Subject: Eleven tour-guide robots for the coming season

Hello,

We are a university robotics group. This year we need eleven tour-guide robots: wheeled machines with a face, which lead visitors through an exhibition, talk to them, ask questions and take one of four answers at buttons. They are also our test bed for navigation and for how people treat robots, so we will open them often and add sensors.

Each robot works 10.5 hours on one charge at 24 V, indoors, among crowds with children. It should reach 0.5 m/s, turn on the spot in a gap 1 m wide, and take short ramps of 1 in 12. The raised floor allows 140 kg per robot. Keep it under 1.85 m tall, with eyes between 1.4 and 1.8 m and buttons between 0.9 and 1.3 m, so that children and wheelchair users reach them.

It must notice people's legs all round, and a touch on any side of its base must stop it. From full speed it stops within 150 mm. It needs an emergency stop that visitors can reach. Without power it must stand still, yet staff must be able to free it and push it away. It must not tip when someone leans on it with 100 N at 1.3 m.

Our software runs on a rack of computer cards that we supply. The rack is 236 mm wide, 232 mm deep and 133 mm high, has M5 threads in both sides, and takes 60 W at 24 V. It must go inside, where we can reach the cards. Staff should charge and switch the robot without tools.

Cost matters in a middling way: we want a sound machine, not a showpiece.

Our workshop welds, machines and assembles. Around us are the usual job shops for castings, mouldings, composites, sheet metal, printing, extrusions, woodwork, upholstery, coatings and electronics.

Kind regards,
The robotics group

# The design

### What a day among visitors asks

I budget 115 kg, or 1,128 N. A slope of 1 in 12 pulls back with 1,128 / 12 = 94 N. On wheels of 190 mm that is 94 × 0.095 / 2 = 4.5 N m each. The leaning visitor brings 100 × 1.3 = 130 N m. These two cases, the long day and the 1 m gap settle the layout.

| Choice | Taken | Alternative | Why it loses |
|---|---|---|---|
| Base | Two driven wheels on the middle axle, castors front and rear | Steered front wheel, fixed axle 200 mm behind the middle | It sweeps over 2 × (412 + 200) mm = 1.22 m |
| Front castor | Sprung | Rigid | At a ramp's foot the driven wheels hang 19.4 × 277 / 510 = 10.5 mm in the air |
| Gear | Strain wave, 50:1 | Self-locking worm | It holds on a ramp, but nobody can push the robot |
| Energy | Four 12 V, 39 Ah lead-acid blocks | Two blocks | 36 Ah / 5.7 A = 6.3 h |
| Frame | Slotted profile | Welded tube | Each added sensor means drilling; slots take a nut anywhere |
| Face | Moving eyes and brows | Flat screen | People at the side cannot judge where it looks |

The base is an octagon, 660 mm across its panels. With cushions it turns in a circle of about 0.88 m.

### Driving hard, yet free to push

Each motor lies inboard, in line with its wheel. It gives 0.3 N m × 50 × 0.7 = 10.5 N m, and 21 N m at peak. At 3,000 rpm the wheel turns once a second, so the robot does π × 0.19 = 0.6 m/s.

With half the weight on one wheel, the 15 mm shaft bends at its outer bearing by 564 N × 28.5 mm = 16 N m, or 49 MPa; C45 bears some 250 in rotating bending, and about half that under a pressed ring. Two 6202 bearings carry it: 564 × 53.5 / 25 = 1.2 kN on the outer one, against a static rating of 3.7 kN. The gear's cup is centred by a spigot. Six M3 screws and two spring dowels carry the torque; at 21 N m with no friction a dowel takes 21 / (2 × 0.0095) = 1.1 kN, against 3.16 kN in single shear.

For braking, relays short the motor phases, first through resistors and then directly. This needs no power. A release switch parts the motors from amplifiers and brake, so staff can push the robot.

### Keeping the wheels on the floor

The trailing front castor touches 233 mm ahead of the axle, so the foot of the ramp lifts it 233 / 12 = 19.4 mm. Its rocker allows 19.6 mm. The spring is 32 mm shorter than free at 7.6 N/mm, so it gives 243 N, or 243 × 97 / 93 = 254 N at the castor.

### Heavy things low, scanners in a clear gap

The batteries (4 × 12.6 = 50 kg) stand in two stacks in the rear diagonal bays. The card rack sits at the front between posts 236 mm apart. Two laser scanners stand back to back in an opening of the deck and look out through a 52 mm gap between deck and drum.

A 60 × 2 mm mast carries the head. Tubes of 16 mm stand round it, tied to it by a collar, and carry loudspeakers and buttons. A visitor who leans on the mast bends it at the lid by 100 N × 0.59 m = 59 N m, about 12 MPa, screw holes included, against a yield of at least 170.

### A skin that feels

Each panel hangs on studs that slide 5 mm in the door rails, against rubber contact edges. A touch on panel or cushion reaches the edges either way. The twelve edges of a door form one chain with an end resistor, so a broken wire shows.

### A face that looks at people

| Axis | Needs | Has |
|---|---|---|
| Wheel | 4.5 N m on the ramp | 10.5 N m; reducer rated 16, so the 21 N m peak must stay short |
| Eye pan and tilt, ±45° | 0.07 kg × 9.81 × 20 mm off axis = 0.014 N m | 0.06 N m, 0.18 at stall |
| Both brows, one servo | Two 5 g brows, nearly balanced on their shafts: under 0.005 N m | The same servo |

A 6801 bearing round each pan servo's horn takes the eye's weight off the servo. One eye holds a camera, the other a lamp matrix. One servo lifts two links in a V, so the brows always mirror each other. That saves a servo and gives up a single raised brow.

### Eleven sets without costly tools

| Pieces | Material | Process and what it asks |
|---|---|---|
| Beams, posts, rails | Aluminium 6063-T6 profile | Sawn, drilled, tapped; square ends |
| Mast, hoops, stalks | Aluminium 6063-T6 tube | Sawn or bent, drilled |
| Gear housings, wheels, mast foot | Aluminium 6061-T6 | Turned; wheels also milled and broached |
| Rocker, pad tray, head band | Aluminium 6061-T6 | Milled; corner radii for the cutter |
| Drive flanges, lid, lugs, cranks | Aluminium 6061-T6 | Laser-cut plate, then machined holes |
| Panels, shelf, cradles, yokes | Aluminium 5052-H32 | Laser, folded where needed; inside radius of one thickness |
| Output shafts | Steel C45 | Turned, bearing seats ground |
| Hinge brackets, strikes | Steel S235 | Laser, folded, zinc-plated |
| Hinge pins | Stainless 304 | Turned |
| Deck, drum | Acrylic | Laser; drum rolled hot |
| Eye shells, servo frame, door rests | PA12 | Powder-printed; no draft needed |
| Treads | Polyurethane | Cast over a rib on the rim |
| Cushions | Foam, fabric, aluminium plate | Sawn, covered, glued |

Motors, gears, bearings, castors, scanners, servos, batteries, locks, switches and amplifiers are bought.

### Wires out of sight

Head cables run up the mast, speaker leads up the rear hoops and button leads up the stalks. Below, they follow the tower posts through the deck. Each eye's lead has a free turn between a gland in the head and a tie in the eye.

### Building and opening it

The drive beam comes first, with castors and rocker. The frame then grows from left to right, each part laid against the last, with both gearboxes built on the bench. Electronics, batteries, doors, deck, top frame, mast and head follow.

For service, two doors, the front and rear halves of the skin, swing 90° on hinges at the sides. The right side cushion pulls off first. Charging socket, isolator, main fuse and wheel release stand behind a flap in the rear panel that opens by hand. The drum comes off in halves to free the scanners.

### Check against the request

The changes asked for from here on are not yet in the model that follows, and all of them hold up its release.

| Target | Verdict |
|---|---|
| Eleven a year | Not shown: the processes suit eleven, and the treads need a mould, but delivery times have to be set against the season's start |
| 10.5 h at 24 V | To be tested: 5.7 A × 10.5 h = 60 Ah of an estimated 72, and the motors' new brakes come on top |
| 0.5 m/s | Met: 0.6 |
| Turn in 1 m | Met: 0.88 m |
| Ramp 1 in 12 | To be tested: 0.2 mm of castor travel spare; the front panel clears by 30 − 330 / 12 = 2.5 mm. Tolerances and tread wear must first be summed against both |
| 140 kg | Met: 115 kg; a sum by pieces gives about 123 |
| 1.85 m tall | Met: about 1.67 m, brows raised |
| Eyes, buttons | Met: eyes at 1.59 m, buttons from 1.02 to 1.18 m |
| Legs seen all round | Missed in a strip 162 mm wide at each side, between the scanners' fields. Short-range optical sensors on the deck's edge must watch both strips; how many it takes has to be tested with a child's leg |
| Touch stops it | To be tested on every face |
| Stop in 150 mm | To be tested: about 85 mm expected |
| Emergency stop in reach | Met: on the lid, its top about 0.77 m up |
| Stands without power | Met on level floor; missed on a ramp, where it creeps at about 6 mm/s. Each motor needs a spring-applied brake that holds more than 4.5 / 50 = 0.09 N m, with a hand release that staff reach behind the rear flap; its length, its current and its effect on the stop have to be worked out |
| Can be pushed | To be tested: the gears turn with it |
| No tipping | To be tested: 1,128 N × 127 mm = 143 N m against 130. The 127 mm run from the centre of mass, estimated 60 mm behind the axle, to the line between a driven wheel and the rear castor at its worst swivel. A tenth to spare on an estimate is too little: skids under the rear battery trays, as low as the ramp allows, must catch a tilt; their height has to be worked out |
| Card rack | Access and supply met: cards facing the front door, 60 / 24 = 2.5 A from the fuse block. Fit not shown: 236 mm between posts 236 mm apart leaves no play, so the posts must stand wider by the rack's tolerance, which the group has yet to give |
| Charging without tools | Met: socket and isolator stand behind the rear flap, opened by hand, and by key once it locks |
| Middling cost | Not costed; a price for the eleven is needed before release |

Weak spots, all still open but the last, which I accept: full days use 83% of the charge, and more with the new brakes, so a battery set may last some 300 of them; I must ask the group whether that is enough. Of the two side faces, only the right one has a cushion; the left one senses touch but is hard, and must get the same cushion. Leaned on from behind, the robot nods: weight and front spring hold 68 + 59 = 127 N m against 130, so the nose dips, by 4.8° at most, where the rocker meets its stop. A stiffer front spring must bring the hold above 130 N m; the load that it leaves on the driven wheels has to be worked out. The rear flap has no lock, so a child can reach the wheel release; it must get one that takes the doors' key. A gear cup and its shaft are drilled together and must be replaced as a pair.

design.py (build123d, millimetres) builds the pieces and their assembly, and ends with product, the parts list, where each made piece names the folder of its shop programs. Its other words: bodies: what moves as one, the first standing still; joins: how the copies of a body hold; joints: a tree, each at 0 in the pose drawn; stops: copies that meet at the end of a range; loops: pins that close a linkage; couples: gears, screws, belts and cables; rolls: how it runs on the floor; springs: their two ends; cables: drawn only; order: each copy with the way it comes from, and how far; show: about six seconds of the product at work; along: threaded on before the wire is fixed; yearly: how many are made in a year; spec: the ratings, loads, sizes and flows of such a product; drives: what moves each axis. Part 1 of 5:

FILE: design.py
"""It faces -x; its left side is -y."""

from collections import defaultdict, namedtuple
from math import cos, degrees, hypot, radians, sin, sqrt, tan

from build123d import *


X, Y, Z = Vector(1, 0, 0), Vector(0, 1, 0), Vector(0, 0, 1)
SIDES, STANDING = (-1, 1), (Align.CENTER, Align.CENTER, Align.MIN)
EIGHTH = radians(22.5)

# ---- Octagon, panels and doors
FLATS = 660
PANEL_T, PANEL_LOW, PANEL_TOP, PANEL_HALF, PANEL_LIP = 2, 30, 455, 134.5, 14
SEAM, SEAM_RELIEF, LIP_NOTCH = 2.5, 6.5, 1.5  # the notches let a lip pass between its neighbours
EDGE_T, EDGE_LONG, EDGE_SHORT = 10, 150, 60  # contact edges behind the panels
PANEL_TRAVEL = 5  # a panel slides in so far on its studs, against its contact edges
STUD_D, STUD_HOLE, STUD_AT, HALF_STUDS, HALF_EDGES = 6, 7, 82, (84, 42, 84), (46, 78, 46)  # from the face's middle; on a half panel, rail by rail
CELL = 20  # slotted profile: pitch 20, slot 6, core for M5
SLOT_W, SLOT_LIP, SLOT_ROOM, SLOT_DEEP, CORE_D = 6.2, 1.6, 11, 6.1, 4.2
RAIL_R = FLATS / 2 - PANEL_T - EDGE_T - CELL / 2
LEG, SEAT = 17, 12  # 45 degree profile: from its corner to a face, and from that face to a screw's head
RAIL_HALF = RAIL_R * tan(EIGHTH) - LEG
RAIL_END, PIVOT_X = 12, 22
POST_LOW, POST_TOP = 35, 447  # the doors' cages
SLANT_RAILS, END_RAILS, SIDE_RAILS = (55, 423), (115, 437), (115, 215, 437)
STEEL_T, BRACKET_HOLE, BUSH_FLANGE, HINGE_BUSH_L = 4, 30, 1, 5.5  # lift-off hinges under the two upper side rails
PIVOT_L, PIVOT_FLANGE, PIVOT_SPIGOT, SPIGOT_D, CLIP_GROOVE = 9, 2, 16, 7, (6, 6, 0.8)  # groove: diameter, depth below the flange, width; DIN 6799
BRACKETS = [z - CELL / 2 - PIVOT_FLANGE - BUSH_FLANGE - STEEL_T for z in SIDE_RAILS[1:]]
REST_X, REST_L, REST_RAMP, REST_SCREWS = 14, 28, 18, (19, 27)  # where the shut door's lock side lies on the other door's brackets
LOCK_X, LOCK_Z, LOCK_HOLE, LOCK_FLATS, LOCK_PASS, STRIKE_Z = 87, 398, 16.2, 13.7, 21, 368
LOCK_R, LOCK_SCREWS, HOOK_R, STRIKE_R = FLATS / 2 - PANEL_T - PANEL_TRAVEL, 16, 18, 303  # outer faces of lock plate and strike; the strike's pin lies level with the lock
DOOR_OPEN = 90
STAY_X, STAY_ALONG, STAY_EYE, STAY_T = 230, 60, 16, 2  # the doors' cord stays
HATCH_HALF, HATCH_LOW, HATCH_PIN_Z, HATCH_GAP, HATCH_FINGER, HATCH_OPEN = 85, 258, 396, 1, 22, 180  # a flap without a lock in the rear panel, over the switches
HATCH_FRAME_T, HATCH_FRAME_W, HATCH_LAP = 4, 17, 5  # the frame behind the window stiffens the panel and stops the flap
LEAF_W, LEAF_L, LEAF_T, LEAF_SCREWS, BARREL_D, BARREL_PIN, BARREL_SPLIT = 20, 40, 5, 12.5, 11, 5, 24.8  # its torque hinge

# ---- Cushions
CUSHION_KNEE, CUSHION_TOP, CUSHION_T, CUSHION_LEDGE = 100, 250, 82, 18
CUSHION_LOW = 37  # the nose clears the foot of a ramp of 1 in 12, which asks for 34.3
CUSHION_HALF, CUSHION_FLARE, CUSHION_ROUND, COVER_T = 132, 17, 5, 8
GATHERS, GATHER_PITCH, GATHER_D, GATHER_H = (8, 13, 16, 18, 18, 16, 13, 10, 7), 12, 4, 1.5  # folds of the cloth along each side seam, by their lengths from the knee up
BACKING_W, BACKING_LOW, BACKING_TOP, BACKING_T = 240, 40, 238, 4
CUSHION_SCREWS = [(104, 189), (-104, 189)]  # across the face, height
PEGS = {"lock": [(104, 189), (51, 175), (102, 232)], "hinge": [(-36, 176)]}  # a side cushion bridges the seam, so it is pushed into grommets and pulled off before a door opens
PEG_BALL, PEG_COLLAR, CUSHION_PULL = 4.8, 1, 400  # it is set aside, out of the doors' swing

# ---- Wheels and drives; the stations are distances from the robot's middle
WHEEL_D, WHEEL_W, TRACK, RIM_D, SPOKES = 190, 24, 540, 178, 5
HUB_D, RIM_IN, SPOKE_W, DISH, RIB_D, RIB_W = 44, 160, 14, 4, 181, 8  # the rib keys the tread
AXLE_Z = WHEEL_D / 2
RATIO = 50
FLANGE_Y, FLANGE_T = 232, 12
HOUSING_D, NOSE_D, NOSE_END, CUP_ROOM, HOUSING_PCD = 68, 44, 255, 46, 56
BEARING_IN, BEARING_OUT, BEARING_W, BEARING_D, SHAFT_D = 211, 236, 11, 35, 15  # 6202
SEAT_D, JOURNAL_D = BEARING_D - 0.02, SHAFT_D + 0.01  # N7 and m5
SEAL_D, SEAL_W, END_WASHER_D, END_WASHER_T = 20, 7, 24, 5
CUP_END, CUP_BOSS, CUP_BORE, CUP_PCD, CUP_FLOOR, CUP_WASHER_T = 197, 27.2, 11, 19, 3.6, 2  # strain wave cup set, size 17
DOWEL_D, DOWEL_L, DOWEL_WALL, DOWEL_SLOT, DOWEL_CHAMFER, DOWEL_DEEP = 3, 10, 0.6, 0.36, 0.6, 7.5  # spring dowel ISO 8752 as fitted, and its hole in the shaft
SPLINE_D, SPLINE_W, SPLINE_PCD, SPLINE_SEAT, PILOT_DEEP = 60, 6.5, 54, 175.6, 3
MOTOR_FACE, MOTOR_D, MOTOR_L, MOTOR_FLANGE, MOTOR_PILOT, MOTOR_SHAFT = 160, 48, 85, 5, 44, 8
KEY_W, KEY_L, KEY_DEEP, KEY_HUB = 5, 16, 3, 2.3  # DIN 6885 A
HUB_IN, HUB_OUT = (TRACK - WHEEL_W) / 2, (TRACK + WHEEL_W) / 2
SHAFT_END = HUB_OUT - 1

# ---- Castors and suspension
CASTOR_X, CASTOR_D, CASTOR_H, CASTOR_TRAIL, CASTOR_PLATE_T, CASTOR_SCREWS = 255, 75, 83, 22, 12, 22
ROCKER_X, ROCKER_Z, ROCKER_W, ROCKER_ARM, ROCKER_FACE, ROCKER_T = -140, 48, 37.6, 97, 20, 16  # the pivot lies about as low as the castor's axle, so a sill's push does not hold the castor down
DROOP, BUMP = 3, 12  # degrees: the castor falls 5 and rises 19.6, as the foot of a ramp of 1 in 12 asks; the stop meets at 4.8 degrees of pitch, before cushion or panel touch the floor
FORK_Y, FORK_END, LEG_LOW, PIN_D, BUSH_D = 30, ROCKER_X - 1.5 * CELL, ROCKER_Z - 12, 12, 14
# 7.6 N/mm: 250 N on the trailing castor and 380 N at full lift, when the wheels still carry 240 N. With the weight it holds the nose up by 130 N m, so a full stop lifts no wheel.
SPRING_D, SPRING_WIRE, SPRING_COILS, SPRING_FITTED, SPRING_FREE = 34, 3.6, 8, 66, 98
SPRING_SEAT_D, SPRING_SEAT_T, SPRING_GUIDE_D, DROOP_D, DROOP_L, ABUTMENT_T = 36, 4, 22, 20, 10, 10
BUMP_AT = ((ROCKER_ARM + SPRING_GUIDE_D / 2) * sin(radians(BUMP)) - ROCKER_FACE) / cos(radians(BUMP))  # behind the pivot
DROOP_AT = ((ROCKER_ARM + DROOP_D / 2) * sin(radians(DROOP)) + ROCKER_FACE + ROCKER_T) / cos(radians(DROOP))  # ahead of it

# ---- Frame
BEAM_X, BEAM_Z, SPINE_Z, SPINE_END = -48, 115, 125, 285
BEAM_FRONT, BEAM_BACK = BEAM_X - CELL / 2, BEAM_X + CELL / 2
UPRIGHT_Y, UPRIGHT_LOW, FLANGE_SCREWS = FLANGE_Y - CELL / 2, 135, (145, 175)
CROSS_Z, BEARER_Z = (z + BRACKET_HOLE for z in BRACKETS)
SHELF_T, SHELF_Z, SHELF_POST_X, SHELF_SCREW_Y = 5, CROSS_Z + CELL / 2, 190, 170
SHELF_TOP = SHELF_Z + SHELF_T
TOWER_Y, BEARER_HALF, TIE_X, DECK_SCREW_X = 128, 250, 200, 230
BEARER_Y = TOWER_Y + CELL
KNEE_Z, STRUT_RISE = 611, 66
TOP_Z, TOP_Y = KNEE_Z + STRUT_RISE, UPRIGHT_Y - STRUT_RISE
SLEEVE_H, SLEEVE_WALL, SLEEVE_PLAY = 66, 1.8, 0.3

# ---- Batteries and electronics
BATTERY_L, BATTERY_W, BATTERY_H, BATTERY_R, TRAY_TOP = 195, 130, 165, 222, 43
CRADLE_T, CRADLE_HALF, CRADLE_LIP, CRADLE_TABS = 2, 70, 11, (20, 65)  # a battery is lifted over the lips
BATTERY_LEVELS = (TRAY_TOP + CRADLE_T, SHELF_TOP + CRADLE_T)
HANGER_AT, STRAP_W, STRAP_T = 108.5, 25, 1.5
RACK_W, RACK_D, RACK_H, RACK_Z, RACK_SCREWS, CARD_PITCH = 236, 232, 133, 263, (290, 370), 20.32  # CompactPCI, 3U
PLATE_T, PLATE_LOW, PLATE_TOP, PLATE_SCREWS = 5, 250, 420, (262, 408)
AMPLIFIER_Y, AMPLIFIER_W, AMPLIFIER_H, AMPLIFIER_SCREWS = 100, 70, 100, 112
BOARD_T, SAFETY_W, SAFETY_H, SAFETY_HOLES, STANDOFF = 1.6, 124, 166, (57, 24, 78), 10  # holes: across, and two rows to each side of the middle
POWER_PLUGS = {"amplifier": (46, -11), "motor": (46, -37)}  # on each side of the safety board
POWER_HEADER, POWER_PLUG, POWER_PINS = (8.6, 17.2, 12), (15, 15.2, 22), 3.8  # MSTBVA 2,5/3 and its screw plug: across, along, high; from the pins to their flush side
Unit = namedtuple("Unit", "x y turn length width height screws", defaults=(84, 42, 30, 96))
BOXES = {"Fuse block": Unit(-120, -184, 0, 142, 84, 39, 154), "Converter 5 V": Unit(-93, -254, 0), "Network hub": Unit(-93, 164, 0), "Radio": Unit(-93, 209, 0), "Converter 12 V": Unit(-93, 254, 0),
         "Cut-off": Unit(73, 0, 90, 82, 48, 40, 95), "Audio amplifier": Unit(122, 0, 90), "Minus bar": Unit(208, 0, 90, 84, 22, 22)}
WING = [(-30, 142), (-205, 142), (-205, 228), (-148, 277), (-32, 277)]  # the shelf beside the rack; the front door swings past its corner
LEAD_FUSE, LEAD_FUSE_AT = (44, 12, 12), (-10, -12)  # on the 5 V converter
SWITCH_X, SWITCH_T, SWITCH_W, SWITCH_FOOT, SWITCH_H, SWITCH_SCREWS, SOCKET_Z, KNOB_Z = 286, 3, 196, 34, 140, (18, 88), 38, 102  # the two rows' heights above the shelf
PANEL_UNITS, UNIT_D = {"Charging socket": (-52, 3), "Fuse holder": (0, 8), "Battery gauge": (52, 1)}, 22  # place, height before the thread
SWITCH_BODIES = {16: (22, 36), 22: (32, 55)}  # by thread: across, deep
Cam = namedtuple("Cam", "y plate plate_t screws hole body deep knob grip high turn")
CAM_SWITCHES = {"Isolator": Cam(-40, 64, 6, 24, 12, 58, 62.4, 38, 44, 26, [-60, 60]), "Release switch": Cam(50, 48, 5, 18, 10, 43, 58.4, 29, 34, 20, [0, 60])}

# ---- Deck, scanners, drum and lid
DECK_FLATS, DECK_T, DECK_Z = 640, 8, BEARER_Z + CELL / 2
SCANNER_W, SCANNER_H, SCANNER_LOW, SCANNER_BACK, SCANNER_HEAD, SCANNER_SPINE = 156, 185, 445, 3, 95, 66  # LMS 200: 210 high over its plugs
SCANNER_Z, SCANNER_SCREWS, CHEEK_T = 500, (42, 15), 4
SCANNER_ROUND, STATUS_W, STATUS_H, STATUS_Z, STATUS_T = 40, 52, 20, 615, 2  # the dark window of its three lamps
DRUM_D, DRUM_T, DRUM_LOW, DRUM_GAP, DRUM_NOTCH = 350, 3, 520, 0.2, (10.6, 640, 682)  # gap and notch in degrees
FOOT_D, FOOT_T, FOOT_BORE, SOCKET_DEEP = 160, 25, 24, 15
FOOT_Z = TOP_Z + CELL / 2
LID_D, LID_T, LID_Z, LID_SCREWS = 356, 6, FOOT_Z + FOOT_T, (45, 47)
LUG_W, LUG_L, LUG_T, LUG_SCREW = 28, 16, 12, (163, 8)
STOP_X, STOP_HOLE = -100, 22.3
RESET_X, RESET_D = 100, 16  # the staff's key switch behind the mast

# ---- Mast, loudspeakers and button pad
MAST_D, MAST_WALL, HEAD_Z = 60, 2, 1493
PLUG_L, PLUG_BORE, PLUG_PLAY, PLUG_SCREWS, PLUG_CROSS = 60, 30, 0.6, (20, 10), 30
TUBE_D, TUBE_WALL, TUBE_LOW = 16, 2, LID_Z - SOCKET_DEEP
POD_D, POD_WALL, POD_L, POD_Y, POD_Z, POD_BACK_T = 134, 4, 144, 134, 1308, 4
HOOP_X, HOOP_R, HOOP_ANGLE, HOOP_SCREWS, LEAD_HOLE, LEAD_DROP = 20, (POD_D + TUBE_D) / 2, 222, (90, 180), 5, 4
HOOP_Y = POD_Y - HOOP_R
BAFFLE_H, BAFFLE_DEEP, SPEAKER_CUT, SPEAKER_D, SPEAKER_PCD, GRILLE_D, GRILLE_T = 10, 8, 93, 116, 107, 128, 1
MAGNET_PCD, GRILLE_MAGNET = 123, (4, 3)
STALK_X, STALK_Y, STALK_Z, STALK_R, STALK_ANGLE, STALK_END, STALK_SCREWS = -55, 22, 1136, 68, 150, 47, (22, 38)
NUT_BAR_L, NUT_BAR_W, NUT_BAR_T = 28, 8, 5  # in the end of each stalk
TUBES = [(s * HOOP_X, t * HOOP_Y) for t in SIDES for s in SIDES] + [(STALK_X, s * STALK_Y) for s in SIDES]
COLLAR_Z, COLLAR_T, COLLAR_HALF, COLLAR_BACK = 1092, 10, 70, 38
PAD_W, PAD_R, PAD_T, PAD_FLOOR, PAD_FACE_T, PAD_RIM, PAD_LEDGE, PAD_DROP = 156, 32, 22, 3, 2, 1.5, 4, 95
PAD_SCREW = 20
BUTTON_D, BUTTON_AT, BUTTON_H, BUTTON_HOLE, BUTTON_CAP, BUTTON_STEM, BUTTON_BOARD_Z = 60, 62, 8, 40, 57, 8, 15
WELLS, WELL_D, WELL_PCD, WELL_DEEP = 12, 5, 50, 5  # blind holes that light up as a circle of dots in each ring
LABEL_W, LABEL_H, LABEL_T, LABEL_X = 148, 410, 1, 1

# ---- Head
BAND_H, BAND_HALF, BAND_X, BAND_FRONT_R, BAND_BACK_R, BAND_WALL, BAND_FLOOR, HEAD_COVER_T = 30, 118, 48, 260, 194, 3, 4, 2
BACK_T, BACK_H, BACK_ANGLE, BACK_SCREWS, BACK_HOLE, BACK_CORNER = 3, 127, 36, (-28, 0, 28), 3.6, 8
EYE_X, EYE_Y, EYE_Z, EYE_D, EYE_WALL, EYE_FLAT, EYE_RANGE = -20, 58, 1588, 70, 2, 23.5, 45
IRIS_D, IRIS_T, PUPIL_D, EYE_BOARD_D, EYE_BOARD_X, EYE_BOARD_SCREWS = 48, 2, 14, 43, -12, 18.5
LED_ROWS, LED_PITCH, GRID_HOLE, GRID_T, GRID_EAR = (5, 7, 9, 9, 9, 9, 9, 7, 5), 3.5, 2.7, 7.6, 3  # 69 lamps, each in its own well behind the opal iris
EYE_POST, EYE_SEAT, EYE_LEAD, EYE_WINDOW = (-6, 0), 34.4, (-6.5, -11.5), (14.6, 6.6)  # the window passes a latching plug, JST GH
EYE_LEAD_D, RIB_X, RIB_L, RIB_T, TIE_W, TIE_T, TIE_HEAD = 2, 13, 14, 3, 2.5, 1, (5, 3.6, 4.7)  # a cable tie holds the lead on a rib in each eye
GLAND_D, GLAND_FLATS, GLAND_H, GLAND_THREAD, GLAND_NUT = 6, 9, 12, 5, 2  # a gland grips its other end in the head's cover
SERVO_L, SERVO_W, SERVO_AXIS, SERVO_UP, SERVO_DOWN, SERVO_EAR = 22.8, 12.2, 6.1, 6.8, 15.9, 2.5  # micro servo, 13 g
SERVO_HOLES, HORN_TOP, HORN_D, HORN_SCREWS = (8.6, -19.2), 20, 11.95, 4
YOKE_Z, YOKE_HALF, YOKE_T, YOKE_W, YOKE_PAD = 1534, 37, 2, 12, 14
PAN_BEARING, PAN_D, PAN_H, PAN_SCREWS = (12, 21, 5), 35, 10.5, 14  # a 6801 carries each eye; the yoke meets the heads of its housing's screws at 51 degrees
NOSE_X, NOSE_Y, NOSE_ROD, NOSE_R, NOSE_LOW = -27, 5, 5, 40, 1503
BAND_SCREW_Z = 23  # the screw in the band's front steadies the nose
BROW_Y, BROW_Z, BROW_X, BROW_T, BROW_SHAFT, BROW_POSE = 62, 1640, -52, 6, 3, 33
BROW_BEARING, BROW_HUB = (-45.8, -14), 11
CRANK_X, CRANK_T, BROW_CRANK, BROW_CRANK_POSE, SERVO_CRANK, SERVO_CRANK_POSE = 18, 4, 11, 35, 18, 17
SERVO_SWING = 38  # it turns each brow through 60
BROW_SERVO_Y, BROW_SERVO_Z = -SERVO_CRANK * cos(radians(SERVO_CRANK_POSE)), 1510.5
LOW_PIN_Z = BROW_SERVO_Z + SERVO_CRANK * sin(radians(SERVO_CRANK_POSE))
TOP_PIN_Y, TOP_PIN_Z = BROW_Y - BROW_CRANK * cos(radians(BROW_CRANK_POSE)), BROW_Z + BROW_CRANK * sin(radians(BROW_CRANK_POSE))
LINK_L, LINK_T, LINK_PIN_D, LINK_PIN_L = hypot(TOP_PIN_Y, TOP_PIN_Z - LOW_PIN_Z), 1.5, 2, 7
CEILING_X, CEILING_D, CEILING_H, CEILING_SCREWS, CEILING_LEAD = 3, 28, 92, 9, 8
HEAD_SCREWS, FRAME_SCREWS, NOSE_SCREWS = ([(x, s * y) for s in SIDES] for x, y in ((0, 98), (-8, 88), (-36, 5.5)))
FACE_BOARD, FACE_BOARD_AT, FACE_BOARD_HOLES, EYE_LEADS = (30, 62), (7, 50, 1503), 54, (27, 46)
GROMMETS = {"Shelf grommet": (30, 24, 37, SHELF_T), "Beam grommet": (5.5, 3, 9, CELL), "Peg grommet": (6, 4, 9, PANEL_T)}  # hole, bore, flange, wall
GROMMET_LIP = 2
PILOT = {2: 1.6, 2.2: 1.7, 2.9: 2.3}  # holes for tapping screws
PITCH = {2: 0.4, 2.5: 0.45, 3: 0.5, 4: 0.7, 5: 0.8, 6: 1, 8: 1.25, 10: 1.5}
BEND_K = 0.38


# ======== Features that the pieces share

# A hole: where it starts, which way it goes, its diameter and depth; "tap", "blind tap", "blind", "ream", "blind ream" or "flat"; its countersink
Drill = namedtuple("Drill", "at way d depth kind sink", defaults=("", 0))


def aim(at, way, across=None):
    return Plane(tuple(at), x_dir=across, z_dir=way).location


def polar(r, angle, z=0):
    return Vector(r * cos(radians(angle)), r * sin(radians(angle)), z)


def grid(x, y):
    return [(s * x, t * y) for s in SIDES for t in SIDES]


def rod(d, z0, z1, x=0, y=0, mode=Mode.ADD):
    with Locations((x, y, (z0 + z1) / 2)):
        Cylinder(d / 2, abs(z1 - z0), mode=mode)


def peg(d, at, way, length, mode=Mode.ADD):
    with Locations(aim(at, way)):
        Cylinder(d / 2, length, align=STANDING, mode=mode)


def block(x0, x1, y0, y1, z0, z1, mode=Mode.ADD):
    with Locations(((x0 + x1) / 2, (y0 + y1) / 2, (z0 + z1) / 2)):
        Box(abs(x1 - x0), abs(y1 - y0), abs(z1 - z0), mode=mode)


def drill(holes):
    patterns = defaultdict(list)
    for hole in holes:
        patterns[hole[2:]].append(aim(hole.at, hole.way))
    for (d, depth, kind, sink), places in patterns.items():
        with Locations(*places):
            Cylinder(d / 2, depth, align=STANDING, mode=Mode.SUBTRACT)
            if kind == "blind tap":
                Cylinder((d - PITCH[d]) / 2, depth + 3 * PITCH[d], align=STANDING, mode=Mode.SUBTRACT)
            if sink:
                Cone(sink / 2, 0, sink / 2, align=STANDING, mode=Mode.SUBTRACT)


def down(points, z, d, depth, kind="", sink=0):
    return [Drill((x, y, z), -Z, d, depth, kind, sink) for x, y, *_ in points]


def outline(points, corner=0, mode=Mode.ADD):
    shape = Polygon(*points, align=None, mode=Mode.PRIVATE).face()
    shape = shape if shape.normal_at().Z > 0 else -shape
    add(shape.fillet_2d(corner, shape.vertices()) if corner else shape, mode=mode)


def circles(points, d, mode=Mode.SUBTRACT):
    with Locations(*[tuple(p)[:2] for p in points]):
        Circle(d / 2, mode=mode)


def turned(contour, holes=()):
    """A piece of revolution from its (radius, z) contour."""
    with BuildPart() as piece:
        with BuildSketch(Plane.XZ):
            outline(contour)
        revolve(axis=Axis.Z)
        drill(holes)
    return piece.part


def ring(bore, d, z0, z1, edge=0):
    if not edge:
        return [(bore / 2, z0), (d / 2, z0), (d / 2, z1), (bore / 2, z1)]
    return [(bore / 2, z0), (d / 2 - edge, z0), (d / 2, z0 + edge), (d / 2, z1 - edge), (d / 2 - edge, z1), (bore / 2, z1)]


def plate(blank, t, holes=()):
    with BuildPart() as piece:
        extrude(blank, t, dir=Z)
        drill(holes)
    return piece.part


def allowance(t):
    """Flat length of a square bend with an inside radius of one thickness."""
    return radians(90) * t * (1 + BEND_K)


def on_flange(outside, height, t):
    """Where a point lies in the flat that stands at this height on a flange whose outer face is at outside."""
    return outside - 4 * t + allowance(t) + height


def folded(blank, t, outsides, holes=()):
    """The blank, with a flange turned square up at each y in outsides."""
    with BuildPart() as piece:
        extrude(blank, t, dir=Z)
        drill(holes)
        flat = piece.part
        for outside in outsides:
            s = 1 if outside > 0 else -1
            start, end = outside - s * 2 * t, outside - s * (2 * t - allowance(t))
            hinge = Axis((0, start, 2 * t), (s, 0, 0))
            flange = split(flat, bisect_by=Plane((0, end, 0), z_dir=(0, s, 0)), mode=Mode.PRIVATE)
            split(bisect_by=Plane((0, start, 0), z_dir=(0, -s, 0)))
            root = [f for f in piece.faces().filter_by(Axis.Y) if abs(f.center().Y - start) < 1e-4]
            revolve(root, hinge, 90)
            add(flange.moved(Pos(0, start - end, 0)).rotate(hinge, 90))
    return piece.part


# ======== Slotted profiles

def slot_points(centre, out):
    """The T-slot in a face, passed counter-clockwise."""
    along, side = Vector(-out.Y, out.X), [(SLOT_W / 2, 0), (SLOT_W / 2, SLOT_LIP), (SLOT_ROOM / 2, SLOT_LIP), (SLOT_ROOM / 2, 3.4), (2.8, SLOT_DEEP)]
    return [tuple(centre + along * a - out * deep)[:2] for a, deep in [(-a, deep) for a, deep in side] + side[::-1]]


def cores(cells):
    return [(k - (cells - 1) / 2) * CELL for k in range(cells)]


def profile_section(cells):
    """Outline and voids of a profile that is so many cells wide."""
    w, h, c, points = cells * CELL / 2, CELL / 2, 0.8, []
    for s in (1, -1):
        points += slot_points(X * (s * w), X * s) + [(s * w, s * (h - c)), (s * (w - c), s * h)]
        for x in cores(cells)[::-s]:
            points += slot_points(Vector(x, s * h), Y * s)
        points += [(-s * (w - c), s * h), (-s * w, s * (h - c))]
    side = [(2.9, -8.2), (2.9, -6), (6.1, -2.8), (6.1, 2.8), (2.9, 6), (2.9, 8.2)]
    return points, [[(x + h + s * a, s * b) for s in (1, -1) for a, b in side] for x in cores(cells)[:-1]]


def across(spots, d=5.5):
    return [Drill((x, CELL / 2, z), -Y, d, CELL) for x, z in spots]


def ends(length, first, last, depth=18):
    return [Drill((x, 0, 0), Z, 5, depth, "blind tap") for x in first] + [Drill((x, 0, length), -Z, 5, depth, "blind tap") for x in last]


def bar(cells, length, first=(), last=(), holes=(), depth=18):
    return cells, length, [*holes, *ends(length, first, last, depth)]


OUTER, MIDDLE, INSIDE = (-CELL, CELL), (0,), UPRIGHT_Y - CELL / 2
SPINE_SCREWS, FORK_SCREWS = (105, 125), (105, 145)
PROFILES = {  # cells, length, holes
    "Drive beam": bar(4, 2 * FLANGE_Y, cores(4), cores(4), across([(z - BEAM_Z, FLANGE_Y) for z in SPINE_SCREWS] + [(z - BEAM_Z, FLANGE_Y + s * FORK_Y) for z in FORK_SCREWS for s in SIDES])),
    "Castor beam": bar(3, SPINE_END - BEAM_BACK, [z - SPINE_Z for z in SPINE_SCREWS], (),
                       [Drill((1.5 * CELL, 0, SHELF_POST_X - BEAM_BACK), -X, 5.5, 3 * CELL), Drill((-1.5 * CELL, 0, CASTOR_X - BEAM_BACK), X, 10.5, SLOT_LIP + 1, "blind")]),
    "Fork beam": bar(3, BEAM_FRONT - FORK_END, OUTER, (), [Drill((1.5 * CELL, 0, BEAM_FRONT - ROCKER_X + c), -X, 5.5, 3 * CELL) for c in OUTER]),
    "Fork leg": bar(3, SPINE_Z - 1.5 * CELL - LEG_LOW, (), OUTER, across([(0, ROCKER_Z - LEG_LOW)])),
    "Upright": bar(3, KNEE_Z - LEG - UPRIGHT_LOW, (), OUTER, across([(x, z - UPRIGHT_LOW) for x in OUTER for z in FLANGE_SCREWS] + [(x, z - UPRIGHT_LOW) for x in cores(3) for z in (CROSS_Z, BEARER_Z)])),
    "Cross beam": bar(3, 2 * INSIDE, cores(3), cores(3), across([(0, INSIDE + s * TOWER_Y) for s in SIDES])),
    "Tower post": bar(1, TOP_Z - CELL / 2 - SHELF_TOP, MIDDLE, MIDDLE, across([(0, z - SHELF_TOP) for z in (*RACK_SCREWS, BEARER_Z, *(SCANNER_Z + c for c in cores(2)))])),
    "Deck bearer": bar(1, 2 * BEARER_HALF, (), (), across([(0, BEARER_HALF + x) for x in (-TIE_X, *cores(3), TIE_X)])),
    "Deck tie": bar(1, 2 * BEARER_Y - CELL, MIDDLE, MIDDLE),
    "Deck stub": bar(3, INSIDE - BEARER_Y - CELL / 2, cores(3), cores(3)),
    "Scanner stub": bar(2, TOWER_Y - CELL / 2 - SCANNER_W / 2 - CHEEK_T, cores(2), cores(2), depth=14),
    "Strut": bar(3, STRUT_RISE * sqrt(2) - 2 * LEG, MIDDLE, MIDDLE),
    "Top beam": bar(3, 2 * (TOP_Y - LEG), OUTER, OUTER, across([(x, TOP_Y - LEG + y) for x, y in [(0, -TOWER_Y), (0, TOWER_Y), *grid(*PLUG_SCREWS)]])
                    + across([(0, TOP_Y - LEG)], 20) + across([(HOOP_X, TOP_Y - LEG + s * HOOP_Y) for s in SIDES], GROMMETS["Beam grommet"][0])),
    "Shelf post": bar(1, SHELF_Z - SPINE_Z - 1.5 * CELL, MIDDLE, MIDDLE),
    "Battery hanger": bar(1, SHELF_Z - BATTERY_LEVELS[0], MIDDLE, MIDDLE),
    "Door rail": bar(1, 2 * RAIL_HALF, MIDDLE, MIDDLE, [Drill((CELL / 2, 0, RAIL_HALF + s * STUD_AT), -X, STUD_HOLE, CELL) for s in SIDES]),
    "Door half rail": bar(1, RAIL_HALF - RAIL_END, MIDDLE, (), [Drill((CELL / 2, 0, RAIL_HALF - x), -X, STUD_HOLE, CELL) for x in HALF_STUDS[:2]] + across([(0, RAIL_HALF - PIVOT_X)], SPIGOT_D)),
}


def make_profile(name):
    cells, length, holes = PROFILES[name]
    points, voids = profile_section(cells)
    with BuildPart() as profile:
        with BuildSketch():
            outline(points)
            for void in voids:
                outline(void, mode=Mode.SUBTRACT)
            circles([(x, 0) for x in cores(cells)], CORE_D)
        extrude(amount=length)
        drill(holes)
    return profile.part


def corner_way(side):
    """The way in which a rail leaves the 45 degree profile, whose smooth back looks along +x."""
    return Vector(-sin(EIGHTH), side * cos(EIGHTH))


def corner_section():
    h, back, points = CELL / 2, 22, []
    for s in (-1, 1):
        way, out = corner_way(s), Vector(cos(EIGHTH), s * sin(EIGHTH))
        face = [tuple(way * LEG + out * h)[:2], *slot_points(way * LEG, way)[::s], tuple(way * LEG - out * h)[:2]]
        points.append(face[::s])
    centre = X * ((h - back) / cos(EIGHTH))
    arc = [tuple(centre + polar(back, a * 7.5))[:2] for a in range(-3, 4)]
    return [*arc, *points[1], (-h / cos(EIGHTH), 0), *points[0]]


def corner_holes(spots):
    """A counterbore and a clearance hole for each (side, z)."""
    start = 22
    return [h for s, z in spots for h in (Drill(corner_way(s) * -start + Z * z, corner_way(s), 10, start + LEG - SEAT, "flat"),
                                          Drill(corner_way(s) * (LEG - SEAT) + Z * z, corner_way(s), 5.5, SEAT))]


def post_spots(hand):
    return [(hand, z - POST_LOW) for z in SLANT_RAILS] + [(-hand, z - POST_LOW) for z in sorted({*END_RAILS, *SIDE_RAILS})]


CORNERS = {  # length, screws
    "Knee": (3 * CELL, [(1, 0.5 * CELL), (-1, 1.5 * CELL), (1, 2.5 * CELL)]),
    "Door post left": (POST_TOP - POST_LOW, post_spots(1)),
    "Door post right": (POST_TOP - POST_LOW, post_spots(-1)),
}


def make_corner(name):
    length, spots = CORNERS[name]
    with BuildPart() as profile:
        with BuildSketch():
            outline(corner_section())
        extrude(amount=length)
        drill(corner_holes(spots))
    return profile.part


# ======== Drives

HOUSING_BOLTS = [polar(HOUSING_PCD / 2, 45 + 90 * k) for k in range(4)]
SPLINE_BOLTS = [polar(SPLINE_PCD / 2, 30 + 60 * k) for k in range(6)]
CUP_BOLTS = [polar(CUP_PCD / 2, 60 * k) for k in range(6)]
CUP_DOWELS = [polar(CUP_PCD / 2, 90 * s) for s in SIDES]  # the cup comes without these holes: they are drilled H12 through cup and shaft together, with the cup on its spigot
FLANGE_HOLES = (down(HOUSING_BOLTS + [(BEAM_X, BEAM_Z + c - AXLE_Z) for c in cores(4)], FLANGE_T, 5.5, FLANGE_T)
                + down([(x, z - AXLE_Z) for x in OUTER for z in FLANGE_SCREWS], FLANGE_T, 5, FLANGE_T, "tap"))


def make_drive_flange():
    top, low = FLANGE_SCREWS[1] + 10 - AXLE_Z, -38
    with BuildPart() as flange:
        with BuildSketch():
            outline([(BEAM_FRONT, -20), (-30, low), (20, low), (36, -22), (36, 22), (30, top), (-30, top), (BEAM_FRONT, 60)], 8)
            Circle(NOSE_D / 2, mode=Mode.SUBTRACT)
        extrude(amount=FLANGE_T)
        drill(FLANGE_HOLES)
    return flange.part


HOUSING_START, C = SPLINE_SEAT - PILOT_DEEP, 0.5  # C: lead-in chamfer
HOUSING = [(SPLINE_D / 2 + C, HOUSING_START), (HOUSING_D / 2 - C, HOUSING_START), (HOUSING_D / 2, HOUSING_START + C), (HOUSING_D / 2, FLANGE_Y - C), (HOUSING_D / 2 - C, FLANGE_Y),
           (NOSE_D / 2 - 0.02, FLANGE_Y), (NOSE_D / 2 - 0.02, NOSE_END - 1), (NOSE_D / 2 - 1, NOSE_END), (SEAT_D / 2 + C, NOSE_END), (SEAT_D / 2, NOSE_END - 1),
           (SEAT_D / 2, BEARING_OUT), (15, BEARING_OUT), (15, BEARING_IN + BEARING_W), (SEAT_D / 2, BEARING_IN + BEARING_W), (SEAT_D / 2, BEARING_IN + C), (SEAT_D / 2 + C, BEARING_IN),
           (CUP_ROOM / 2, BEARING_IN), (CUP_ROOM / 2, SPLINE_SEAT), (SPLINE_D / 2, SPLINE_SEAT), (SPLINE_D / 2, HOUSING_START + C)]
HOUSING_HOLES = down(HOUSING_BOLTS, FLANGE_Y, 5, 15, "blind tap") + [Drill(p + Z * SPLINE_SEAT, Z, 3, 11, "blind tap") for p in SPLINE_BOLTS]


def make_gear_housing():
    return turned(HOUSING, HOUSING_HOLES)


RING_SEAT = SPLINE_SEAT - SPLINE_W
MOTOR_RING = [(MOTOR_PILOT / 2 + C, MOTOR_FACE), (HOUSING_D / 2 - C, MOTOR_FACE), (HOUSING_D / 2, MOTOR_FACE + C), (HOUSING_D / 2, RING_SEAT + PILOT_DEEP), (SPLINE_D / 2 + C, RING_SEAT + PILOT_DEEP),
              (SPLINE_D / 2, RING_SEAT + PILOT_DEEP - C), (SPLINE_D / 2, RING_SEAT), (MOTOR_PILOT / 2, RING_SEAT), (MOTOR_PILOT / 2, MOTOR_FACE + C)]
MOTOR_RING_HOLES = down(SPLINE_BOLTS, RING_SEAT, 3.4, RING_SEAT - MOTOR_FACE)


def make_motor_ring():
    return turned(MOTOR_RING, MOTOR_RING_HOLES)


SHAFT = [(0, CUP_END - 3), (CUP_BORE / 2 - C, CUP_END - 3), (CUP_BORE / 2 - 0.01, CUP_END - 3 + C), (CUP_BORE / 2 - 0.01, CUP_END), (CUP_BOSS / 2, CUP_END), (CUP_BOSS / 2, BEARING_IN - 2),
         (SEAL_D / 2, BEARING_IN - 2), (SEAL_D / 2, BEARING_IN), (JOURNAL_D / 2, BEARING_IN), (JOURNAL_D / 2, BEARING_OUT + BEARING_W), (SHAFT_D / 2 - 0.015, BEARING_OUT + BEARING_W + C),
         (SHAFT_D / 2 - 0.015, SHAFT_END - C), (SHAFT_D / 2 - C, SHAFT_END), (0, SHAFT_END)]
SHAFT_HOLES = down([(0, 0)], SHAFT_END, 6, 14, "blind tap") + [Drill(p + Z * CUP_END, Z, 3, 7.5, "blind tap") for p in CUP_BOLTS] + [Drill(p + Z * CUP_END, Z, DOWEL_D, DOWEL_DEEP, "blind") for p in CUP_DOWELS]
KEY_SEAT = Plane((SHAFT_D / 2 - KEY_DEEP, 0, TRACK / 2 - 1), x_dir=Z, z_dir=X)


def make_output_shaft():
    with BuildPart() as shaft:
        add(turned(SHAFT, SHAFT_HOLES))
        with BuildSketch(KEY_SEAT):
            SlotOverall(KEY_L, KEY_W)
        extrude(amount=KEY_W, mode=Mode.SUBTRACT)
    return shaft.part


BEARING_SPACER = ring(SHAFT_D + 0.1, SEAL_D, BEARING_IN + BEARING_W, BEARING_OUT, C)
SEAL_SLEEVE = ring(SHAFT_D + 0.1, SEAL_D, BEARING_OUT + BEARING_W, HUB_IN, C)


def make_bearing_spacer():
    return turned(BEARING_SPACER)


def make_seal_sleeve():
    return turned(SEAL_SLEEVE)


def make_cup_washer():
    with BuildSketch() as blank:
        Circle(CUP_BOSS / 2)
        Circle(CUP_BORE / 2 + 0.5, mode=Mode.SUBTRACT)
        circles(CUP_BOLTS, 3.4)
    return plate(blank.sketch, CUP_WASHER_T)


END_WASHER_HOLES = down([(0, 0)], END_WASHER_T, 6.6, END_WASHER_T, sink=13.5)


def make_end_washer():
    with BuildSketch() as blank:
        Circle(END_WASHER_D / 2)
    return plate(blank.sketch, END_WASHER_T, END_WASHER_HOLES)


RIM = [(RIM_D / 2, 0), (RIM_D / 2, (WHEEL_W - RIB_W) / 2), (RIB_D / 2, (WHEEL_W - RIB_W) / 2), (RIB_D / 2, (WHEEL_W + RIB_W) / 2), (RIM_D / 2, (WHEEL_W + RIB_W) / 2), (RIM_D / 2, WHEEL_W)]
WHEEL = [(SHAFT_D / 2 + C, 0), *RIM, (SHAFT_D / 2, WHEEL_W), (SHAFT_D / 2, C)]


def make_wheel():
    with BuildPart() as wheel:
        add(turned(WHEEL))
        with BuildSketch(Plane.XY.offset(WHEEL_W)):
            Circle(RIM_IN / 2)
            Circle(HUB_D / 2, mode=Mode.SUBTRACT)
        extrude(amount=-DISH, mode=Mode.SUBTRACT)
        with BuildSketch() as windows:
            Circle(RIM_IN / 2 - 2)
            Circle(HUB_D / 2 + 4, mode=Mode.SUBTRACT)
            with PolarLocations(RIM_IN / 4, SPOKES):
                Rectangle(RIM_IN / 2, SPOKE_W, mode=Mode.SUBTRACT)
            fillet(windows.vertices(), 7)
        extrude(amount=WHEEL_W, mode=Mode.SUBTRACT)
        block(0, SHAFT_D / 2 + KEY_HUB, -KEY_W / 2, KEY_W / 2, 0, WHEEL_W, Mode.SUBTRACT)
    return wheel.part


def make_tread():  # cast on the blasted and primed rim
    with BuildPart() as tread:
        add(turned([*RIM, (WHEEL_D / 2, WHEEL_W), (WHEEL_D / 2, 0)]))
        fillet(tread.edges().filter_by(GeomType.CIRCLE).group_by(SortBy.RADIUS)[-1], 5)
    return tread.part


# ======== Castors' seats and suspension

ROCKER_LOW, CASTOR_ARM = CASTOR_H - ROCKER_Z, -CASTOR_X - ROCKER_X
ROCKER_HOLES = [Drill((-ROCKER_FACE, ROCKER_ARM - 2, 0), -X, 18, ROCKER_T), Drill((CASTOR_ARM, ROCKER_LOW, 0), Y, 10, 18, "tap")]


def make_rocker():
    back, front, top, nose = -ROCKER_FACE, -ROCKER_FACE - ROCKER_T, ROCKER_ARM + SPRING_D / 2 + 5, CASTOR_ARM - 16
    with BuildPart() as rocker:
        with BuildSketch() as side:
            outline([(nose, ROCKER_LOW), (-44, ROCKER_LOW), (-10, -14), (14, -14), (14, 8), (back, 68), (back, top), (front, top), (front, 68), (-52, ROCKER_LOW + 18), (nose, ROCKER_LOW + 18)])
            fillet([v for v in side.vertices() if v.Y < top - 1 and v.X > nose + 1], 10)
            fillet([v for v in side.vertices() if v.Y > top - 1 or v.X < nose + 1], 3)
            Circle(BUSH_D / 2, mode=Mode.SUBTRACT)
        extrude(amount=ROCKER_W / 2, both=True)
        drill(ROCKER_HOLES)
    return rocker.part


PIN_HALF = FORK_Y - CELL / 2
ROCKER_PIN = ring(0, PIN_D - 0.04, -PIN_HALF, PIN_HALF, C)
ROCKER_PIN_HOLES = [Drill((0, 0, s * PIN_HALF), Z * -s, 5, 12, "blind tap") for s in SIDES]
SEAT_L = SPRING_FITTED - ROCKER_FACE - BUMP_AT
SPRING_SEAT = [(4.25, -SPRING_SEAT_T), (SPRING_SEAT_D / 2, -SPRING_SEAT_T), (SPRING_SEAT_D / 2, 0), (SPRING_GUIDE_D / 2, 0), (SPRING_GUIDE_D / 2, SEAT_L), (4.25, SEAT_L)]
DROOP_STOP, DROOP_HOLES = ring(0, DROOP_D, 0, DROOP_L), down([(0, 0)], DROOP_L, 8, DROOP_L, "tap")
ABUTMENT_HOLES = down([(z - SPINE_Z, 0) for z in SPINE_SCREWS], ABUTMENT_T, 5.5, ABUTMENT_T) + down([(ROCKER_Z + ROCKER_ARM - SPINE_Z, 0)], ABUTMENT_T, 8, ABUTMENT_T, "tap")
CASTOR_PLATE_HOLES = down([(s * CASTOR_SCREWS, 0) for s in SIDES], CASTOR_PLATE_T, 5.5, CASTOR_PLATE_T) + down([(0, 0)], CASTOR_PLATE_T, 10, CASTOR_PLATE_T, "tap")


def make_rocker_pin():
    return turned(ROCKER_PIN, ROCKER_PIN_HOLES)


def make_spring():
    return turned(ring(SPRING_D - 2 * SPRING_WIRE, SPRING_D, 0, SPRING_FITTED))


def make_spring_seat():
    return turned(SPRING_SEAT)


def make_droop_stop():
    return turned(DROOP_STOP, DROOP_HOLES)


def make_abutment():
    with BuildSketch() as blank:
        RectangleRounded(64, 32, 4)
    return plate(blank.sketch, ABUTMENT_T, ABUTMENT_HOLES)


def make_castor_plate():
    with BuildSketch() as blank:
        RectangleRounded(62, 30, 4)
    return plate(blank.sketch, CASTOR_PLATE_T, CASTOR_PLATE_HOLES)


# ======== Shelves and brackets

def in_bay(side, out, along):
    """A point of a battery bay: out from the robot's middle, along the battery."""
    return polar(out, side * 45) + polar(along, side * 135)


def in_cradle(side, z):
    return aim(in_bay(side, BATTERY_R, 0) + Z * z, Z, polar(1, side * 45 - 90))


HANGERS = [in_bay(s, BATTERY_R, t * HANGER_AT) for s in SIDES for t in SIDES]
BOX_FEET = [Vector(box.x, box.y) + polar(s * box.screws / 2, box.turn) for box in BOXES.values() for s in SIDES]
SWITCH_FEET = [(SWITCH_X - SWITCH_SCREWS[0], s * SWITCH_SCREWS[1]) for s in SIDES]
SHELF_LEADS = [(x, s * y) for x, y in ((59, 94), (162, 26)) for s in SIDES]
SHELF_HOLES = down(BOX_FEET + SWITCH_FEET, SHELF_T, 4, SHELF_T, "tap")
SHELF_SCREWS = [Vector(CELL, s * SHELF_SCREW_Y) for s in SIDES]


def make_shelf():
    out, wide = BATTERY_R + BATTERY_W / 2, HANGER_AT + 13.5
    half = [*WING, (WING[-1][0], INSIDE - 1), (INSIDE - 1 - wide * sqrt(2), INSIDE - 1), tuple(in_bay(1, out, wide))[:2], tuple(in_bay(1, out, -wide))[:2]]
    with BuildSketch() as blank:
        outline(half + [(x, -y) for x, y in half[::-1]], 4)
        circles([*HANGERS, *SHELF_SCREWS, (SHELF_POST_X, 0), (0, -TOWER_Y), (0, TOWER_Y)], 5.5)
        circles(SHELF_LEADS, GROMMETS["Shelf grommet"][0])
        for s in SIDES:
            with Locations(Location(in_bay(s, BATTERY_R - BATTERY_W / 2 - 2.5, 0), (0, 0, s * 45))):
                Rectangle(5, STRAP_W + 4, mode=Mode.SUBTRACT)
    return plate(blank.sketch, SHELF_T, SHELF_HOLES)


def make_battery_tray():
    with BuildSketch() as blank:
        RectangleRounded(BATTERY_W, BATTERY_L, 5)
        RectangleRounded(22, 2 * HANGER_AT + CELL, 5)
        with Locations((0, -50), (0, 50)):
            RectangleRounded(80, 56, 10, mode=Mode.SUBTRACT)
        circles([(0, s * HANGER_AT) for s in SIDES], 5.5)
    return plate(blank.sketch, SHELF_T)


def cradle_blank():
    a, b = CRADLE_TABS
    with BuildSketch() as blank:
        RectangleRounded(BATTERY_L, BATTERY_W, 5)
        RectangleRounded(2 * HANGER_AT + CELL, 22, 5)
        with Locations([(s * (a + b) / 2, 0) for s in SIDES]):
            RectangleRounded(b - a, 2 * on_flange(CRADLE_HALF, CRADLE_LIP, CRADLE_T), 3)
        with Locations((-50, 0), (50, 0)):
            RectangleRounded(56, 80, 10, mode=Mode.SUBTRACT)
        circles([(s * HANGER_AT, 0) for s in SIDES], 5.5)
    return blank.sketch


def make_cradle():
    return folded(cradle_blank(), CRADLE_T, [s * CRADLE_HALF for s in SIDES])


PLATE_MID = (PLATE_LOW + PLATE_TOP) / 2
AMPLIFIER_FEET = grid(AMPLIFIER_Y, AMPLIFIER_SCREWS / 2)
SAFETY_FEET = [foot for row in SAFETY_HOLES[1:] for foot in grid(SAFETY_HOLES[0], row)]

PLATE_HOLES = down(AMPLIFIER_FEET, PLATE_T, 4, PLATE_T, "tap") + down(SAFETY_FEET, PLATE_T, 3, PLATE_T, "tap")


def make_heat_sink_plate():
    with BuildSketch() as blank:
        RectangleRounded(2 * TOWER_Y + CELL, PLATE_TOP - PLATE_LOW, 4)
        circles([(s * TOWER_Y, z - PLATE_MID) for s in SIDES for z in PLATE_SCREWS], 5.5)
    return plate(blank.sketch, PLATE_T, PLATE_HOLES)


def switch_panel_blank():  # its x runs along the robot's -y
    length, sockets, knobs = (on_flange(SWITCH_FOOT, z, SWITCH_T) for z in (SWITCH_H, SOCKET_Z, KNOB_Z))
    with BuildSketch() as blank:
        with Locations((0, length / 2)):
            RectangleRounded(SWITCH_W, length, 4)
        circles([(s * SWITCH_SCREWS[1], SWITCH_FOOT - SWITCH_SCREWS[0]) for s in SIDES], 4.5)
        circles([(-y, sockets) for y, _ in PANEL_UNITS.values()], UNIT_D + 0.3)
        for cam in CAM_SWITCHES.values():
            circles([(-cam.y, knobs)], cam.hole)
            circles([(x - cam.y, y + knobs) for x, y in grid(cam.screws, cam.screws)], 4.5)
    return blank.sketch


def make_switch_panel():
    return folded(switch_panel_blank(), SWITCH_T, [SWITCH_FOOT])


BRACKET_REACH, BRACKET_H = RAIL_R - FLANGE_Y, BRACKET_HOLE + 9
BRACKET_TOP, BRACKET_SCREWS = (on_flange(BRACKET_REACH, h, STEEL_T) for h in (BRACKET_H, BRACKET_HOLE))
HINGE_HOLES = down([(0, 0)], STEEL_T, 10, STEEL_T, "ream")
BRACKET_HOLES = HINGE_HOLES + down([(-PIVOT_X - x, 0) for x in REST_SCREWS], STEEL_T, 3, STEEL_T, "tap")
PIVOT_R, SPIGOT_R, PIVOT_TOP = 3.975, SPIGOT_D / 2 - 0.025, PIVOT_FLANGE + PIVOT_SPIGOT
HINGE_SLEEVE = [(0, -PIVOT_L), (PIVOT_R - C, -PIVOT_L), (PIVOT_R, C - PIVOT_L), (PIVOT_R, 0), (7.5, 0), (7.5, PIVOT_FLANGE), (SPIGOT_R, PIVOT_FLANGE), (SPIGOT_R, PIVOT_TOP - 0.3), (SPIGOT_R - 0.3, PIVOT_TOP), (0, PIVOT_TOP)]
SLEEVE_HOLES = down([(0, 0)], PIVOT_TOP, 5, 12, "blind tap")
STRIKE_MID, STRIKE_PIN = 290, (HOOK_R - LOCK_X, LOCK_Z - STRIKE_Z)  # the strike's origin lies between its two flanges
STRIKE_FLANGES = [STRIKE_MID - STRIKE_R, STRIKE_MID - FLANGE_Y]
STRIKE_HOLES = down([(STRIKE_PIN[0], -on_flange(STRIKE_R - STRIKE_MID, STRIKE_PIN[1], STEEL_T))], STEEL_T, 4, STEEL_T, "tap")
LOCK_RAIL = SIDE_RAILS[-1] - CELL / 2


def hinge_bracket_blank():
    left, right, stop = -PIVOT_X - 30, 30 - PIVOT_X, RAIL_R + PANEL_T - FLATS / 2  # the open door's panel meets the edge at stop
    near, far = -PIVOT_X - REST_X, -PIVOT_X - REST_X - REST_L  # the tongue under the other door's rest
    with BuildSketch() as blank:
        outline([(right, BRACKET_TOP), (left, BRACKET_TOP), (left, 56), (far, 44), (far, -CELL / 2), (near, -CELL / 2), (near, 32), (stop, 32), (stop, 0), (-11, -12), (12, -12), (12, 20), (right, 44)], 3)
        circles([(x - PIVOT_X, BRACKET_SCREWS) for x in OUTER], 5.5)
        with Locations((-PIVOT_X, BRACKET_TOP)):
            SlotCenterToCenter(2 * (BRACKET_TOP - BRACKET_SCREWS), 17, rotation=90, mode=Mode.SUBTRACT)  # round the frame's own screw
    return blank.sketch


def make_hinge_bracket():
    return folded(hinge_bracket_blank(), STEEL_T, [BRACKET_REACH], BRACKET_HOLES)


def make_door_rest():  # its ramp lifts the closing door's rail, and its wedge leads the rail's slot over the heads of its screws
    t, end = PIVOT_FLANGE + BUSH_FLANGE, -REST_X - REST_L
    with BuildPart() as rest:
        with BuildSketch(Plane.XZ):
            outline([(-REST_X, 0), (-REST_X, t), (end, t), (end - REST_RAMP, -3), (end - REST_RAMP, -5), (end - 0.5, -5), (end - 0.5, 0)])
        extrude(amount=CELL / 2, both=True)
        with BuildSketch(Plane.XY.offset(t)):
            outline([(end + 11, -2.6), (end + 11, 2.6), (end, 0.8), (end, -0.8)])
        extrude(amount=3)
        drill(down([(-x, 0) for x in REST_SCREWS], t, 3.4, t))
    return rest.part


def strike_blank():
    """Its outer flange carries the pin for the lock's hook; the door's post meets the end of that flange."""
    (x, z), (outer, inner) = STRIKE_PIN, STRIKE_FLANGES
    root, low, high = 2 * STEEL_T + outer + 2, *(-on_flange(-outer, h, STEEL_T) for h in (20, z + 9))
    top, screws, bend = *(on_flange(inner, h, STEEL_T) for h in (BRACKET_H, BRACKET_HOLE)), inner - 2 * STEEL_T - 2
    with BuildSketch() as blank:
        outline([(30, top), (-30, top), (-30, bend), (-RAIL_HALF, 14), (-RAIL_HALF, low), (x - 10, low), (x - 10, high), (x + 14, high), (x + 14, root), (30, bend - 14)], 2)
        with Locations([(c, screws) for c in OUTER]):
            SlotOverall(9.5, 5.5, mode=Mode.SUBTRACT)  # to set the door flush
    return blank.sketch


def make_strike():
    return folded(strike_blank(), STEEL_T, STRIKE_FLANGES, STRIKE_HOLES)


def lock_plate_blank():  # it hangs under the door's top rail
    reach, low = LOCK_R - RAIL_R, LOCK_RAIL - LOCK_Z
    with BuildSketch() as blank:
        half = [(23, -CELL / 2), (23, on_flange(reach, low - 10, PANEL_T)), (13, on_flange(reach, low + 14, PANEL_T))]
        outline(half + [(-x, y) for x, y in half[::-1]], 3)
        circles([(s * LOCK_SCREWS, 0) for s in SIDES], 5.5)
        with BuildSketch(mode=Mode.SUBTRACT):
            with Locations((0, on_flange(reach, low, PANEL_T))):
                Circle(LOCK_HOLE / 2)
                Rectangle(LOCK_FLATS, 2 * LOCK_HOLE, mode=Mode.INTERSECT)
    return blank.sketch


def make_lock_plate():
    return folded(lock_plate_blank(), PANEL_T, [LOCK_R - RAIL_R])


def make_hinge_sleeve():
    d, below, width = CLIP_GROOVE
    with BuildPart() as sleeve:
        add(turned(HINGE_SLEEVE, SLEEVE_HOLES))
        add(turned(ring(d, 10, -below - width, -below)), mode=Mode.SUBTRACT)
    return sleeve.part


CHEEK_HOLES = down([(0, c) for c in cores(2)], CHEEK_T, 5.5, CHEEK_T, sink=11.2)


def make_scanner_cheek():
    with BuildSketch() as blank:
        SlotOverall(124, 56)
        circles(grid(*SCANNER_SCREWS), 5.5)
    return plate(blank.sketch, CHEEK_T, CHEEK_HOLES)


# ======== Panels and cushions

PANEL_H = PANEL_TOP - PANEL_LOW
PANEL_SPANS = {"full": (-PANEL_HALF, PANEL_HALF), "hinge": (-PANEL_HALF, -SEAM), "lock": (SEAM, PANEL_HALF)}


def panel_blank(kind):
    (a, b), root, tip = PANEL_SPANS[kind], on_flange(PANEL_H, 2 * PANEL_T, PANEL_T) + 0.5, on_flange(PANEL_H, PANEL_LIP, PANEL_T)
    mitre, notch = [SEAM_RELIEF if abs(x) == SEAM else LIP_NOTCH + (tip - root) * tan(EIGHTH) for x in (a, b)], PANEL_H - 2 * PANEL_T - 0.5
    holes, d = (CUSHION_SCREWS, 4.5) if kind == "full" else (PEGS[kind], GROMMETS["Peg grommet"][0])
    with BuildSketch() as blank:
        outline([(a, 0), (b, 0), (b, notch), (b - LIP_NOTCH, notch), (b - LIP_NOTCH, root), (b - mitre[1], tip), (a + mitre[0], tip), (a + LIP_NOTCH, root), (a + LIP_NOTCH, notch), (a, notch)])
        fillet(blank.vertices().group_by(Axis.Y)[0], 3)
        circles([(x, z - PANEL_LOW) for x, z in holes], d)
        if kind == "lock":
            circles([(LOCK_X, LOCK_Z - PANEL_LOW)], LOCK_PASS)
    return blank.sketch


def make_panel():
    return folded(panel_blank("full"), PANEL_T, [PANEL_H])


def make_hinge_panel():
    return folded(panel_blank("hinge"), PANEL_T, [PANEL_H])


def make_lock_panel():
    return folded(panel_blank("lock"), PANEL_T, [PANEL_H])


HATCH_TOP, HATCH_FRAME_HALF = HATCH_PIN_Z + HATCH_GAP / 2, HATCH_HALF - HATCH_LAP + HATCH_FRAME_W
FIXED_LEAF_SCREWS, FLAP_SCREWS = ([(s * LEAF_SCREWS, HATCH_PIN_Z + t * LEAF_SCREWS) for s in SIDES] for t in (1, -1))
HATCH_FRAME_SCREWS = [(s * (HATCH_HALF + 6), z) for s in SIDES for z in (HATCH_LOW + 8, HATCH_PIN_Z - 8)]
HATCH_FRAME_HOLES = down(FIXED_LEAF_SCREWS + HATCH_FRAME_SCREWS, HATCH_FRAME_T, 4, HATCH_FRAME_T, "tap")


def hatch_window(gap=0):
    return [(-HATCH_HALF + gap, HATCH_LOW + gap), (HATCH_HALF - gap, HATCH_LOW + gap), (HATCH_HALF - gap, HATCH_TOP - gap), (-HATCH_HALF + gap, HATCH_TOP - gap)]


def hatch_panel_blank():
    full = panel_blank("full")
    with BuildSketch() as blank:
        add(full)
        outline([(x, z - PANEL_LOW) for x, z in hatch_window()], 6, Mode.SUBTRACT)
        circles([(x, z - PANEL_LOW) for x, z in FIXED_LEAF_SCREWS + HATCH_FRAME_SCREWS], 4.5)
    return blank.sketch


def make_hatch_panel():
    return folded(hatch_panel_blank(), PANEL_T, [PANEL_H])


def make_hatch_frame():
    inner, low, top = HATCH_HALF - HATCH_LAP, HATCH_LOW + HATCH_LAP, HATCH_TOP + HATCH_GAP
    with BuildSketch() as blank:
        half = [(HATCH_FRAME_HALF, low - 12), (HATCH_FRAME_HALF, top + 11), (2 * LEAF_W, top + 11), (LEAF_W, top + 21)]
        outline(half + [(-x, z) for x, z in half[::-1]], 5)
        outline([(-inner, low), (inner, low), (inner, top), (-inner, top)], 4, Mode.SUBTRACT)
    return plate(blank.sketch, HATCH_FRAME_T, HATCH_FRAME_HOLES)


def make_hatch():
    with BuildSketch() as blank:
        outline(hatch_window(HATCH_GAP), 6 - HATCH_GAP)
        circles(FLAP_SCREWS, 4.5)
        circles([(0, HATCH_LOW + HATCH_FINGER)], HATCH_FINGER)
    return plate(blank.sketch, PANEL_T)


BACKING_HOLES = down(sorted({*CUSHION_SCREWS, *PEGS["lock"], *PEGS["hinge"]}), BACKING_T, 4, BACKING_T, "tap")
CORE_HALF = CUSHION_HALF - COVER_T / cos(radians(CUSHION_FLARE))


def make_cushion_plate():
    with BuildSketch() as blank:
        with Locations((0, (BACKING_LOW + BACKING_TOP) / 2)):
            RectangleRounded(BACKING_W, BACKING_TOP - BACKING_LOW, 6)
    return plate(blank.sketch, BACKING_T, BACKING_HOLES)


def core_section(back=BACKING_T, low=CUSHION_LOW):
    front, top = CUSHION_T - COVER_T, CUSHION_TOP - COVER_T
    return [(back, low), (front, low), (front, CUSHION_KNEE - 2), (CUSHION_LEDGE - COVER_T, top), (back, top)]


def make_cushion_core(back=BACKING_T, low=CUSHION_LOW):
    with BuildPart() as core:
        with BuildSketch(Plane.YZ):
            outline(core_section(back, low))
        extrude(amount=200, both=True)
        for s in SIDES:
            split(bisect_by=Plane((s * CORE_HALF, 0, 0), z_dir=(-s * cos(radians(CUSHION_FLARE)), sin(radians(CUSHION_FLARE)), 0)))
    return core.part
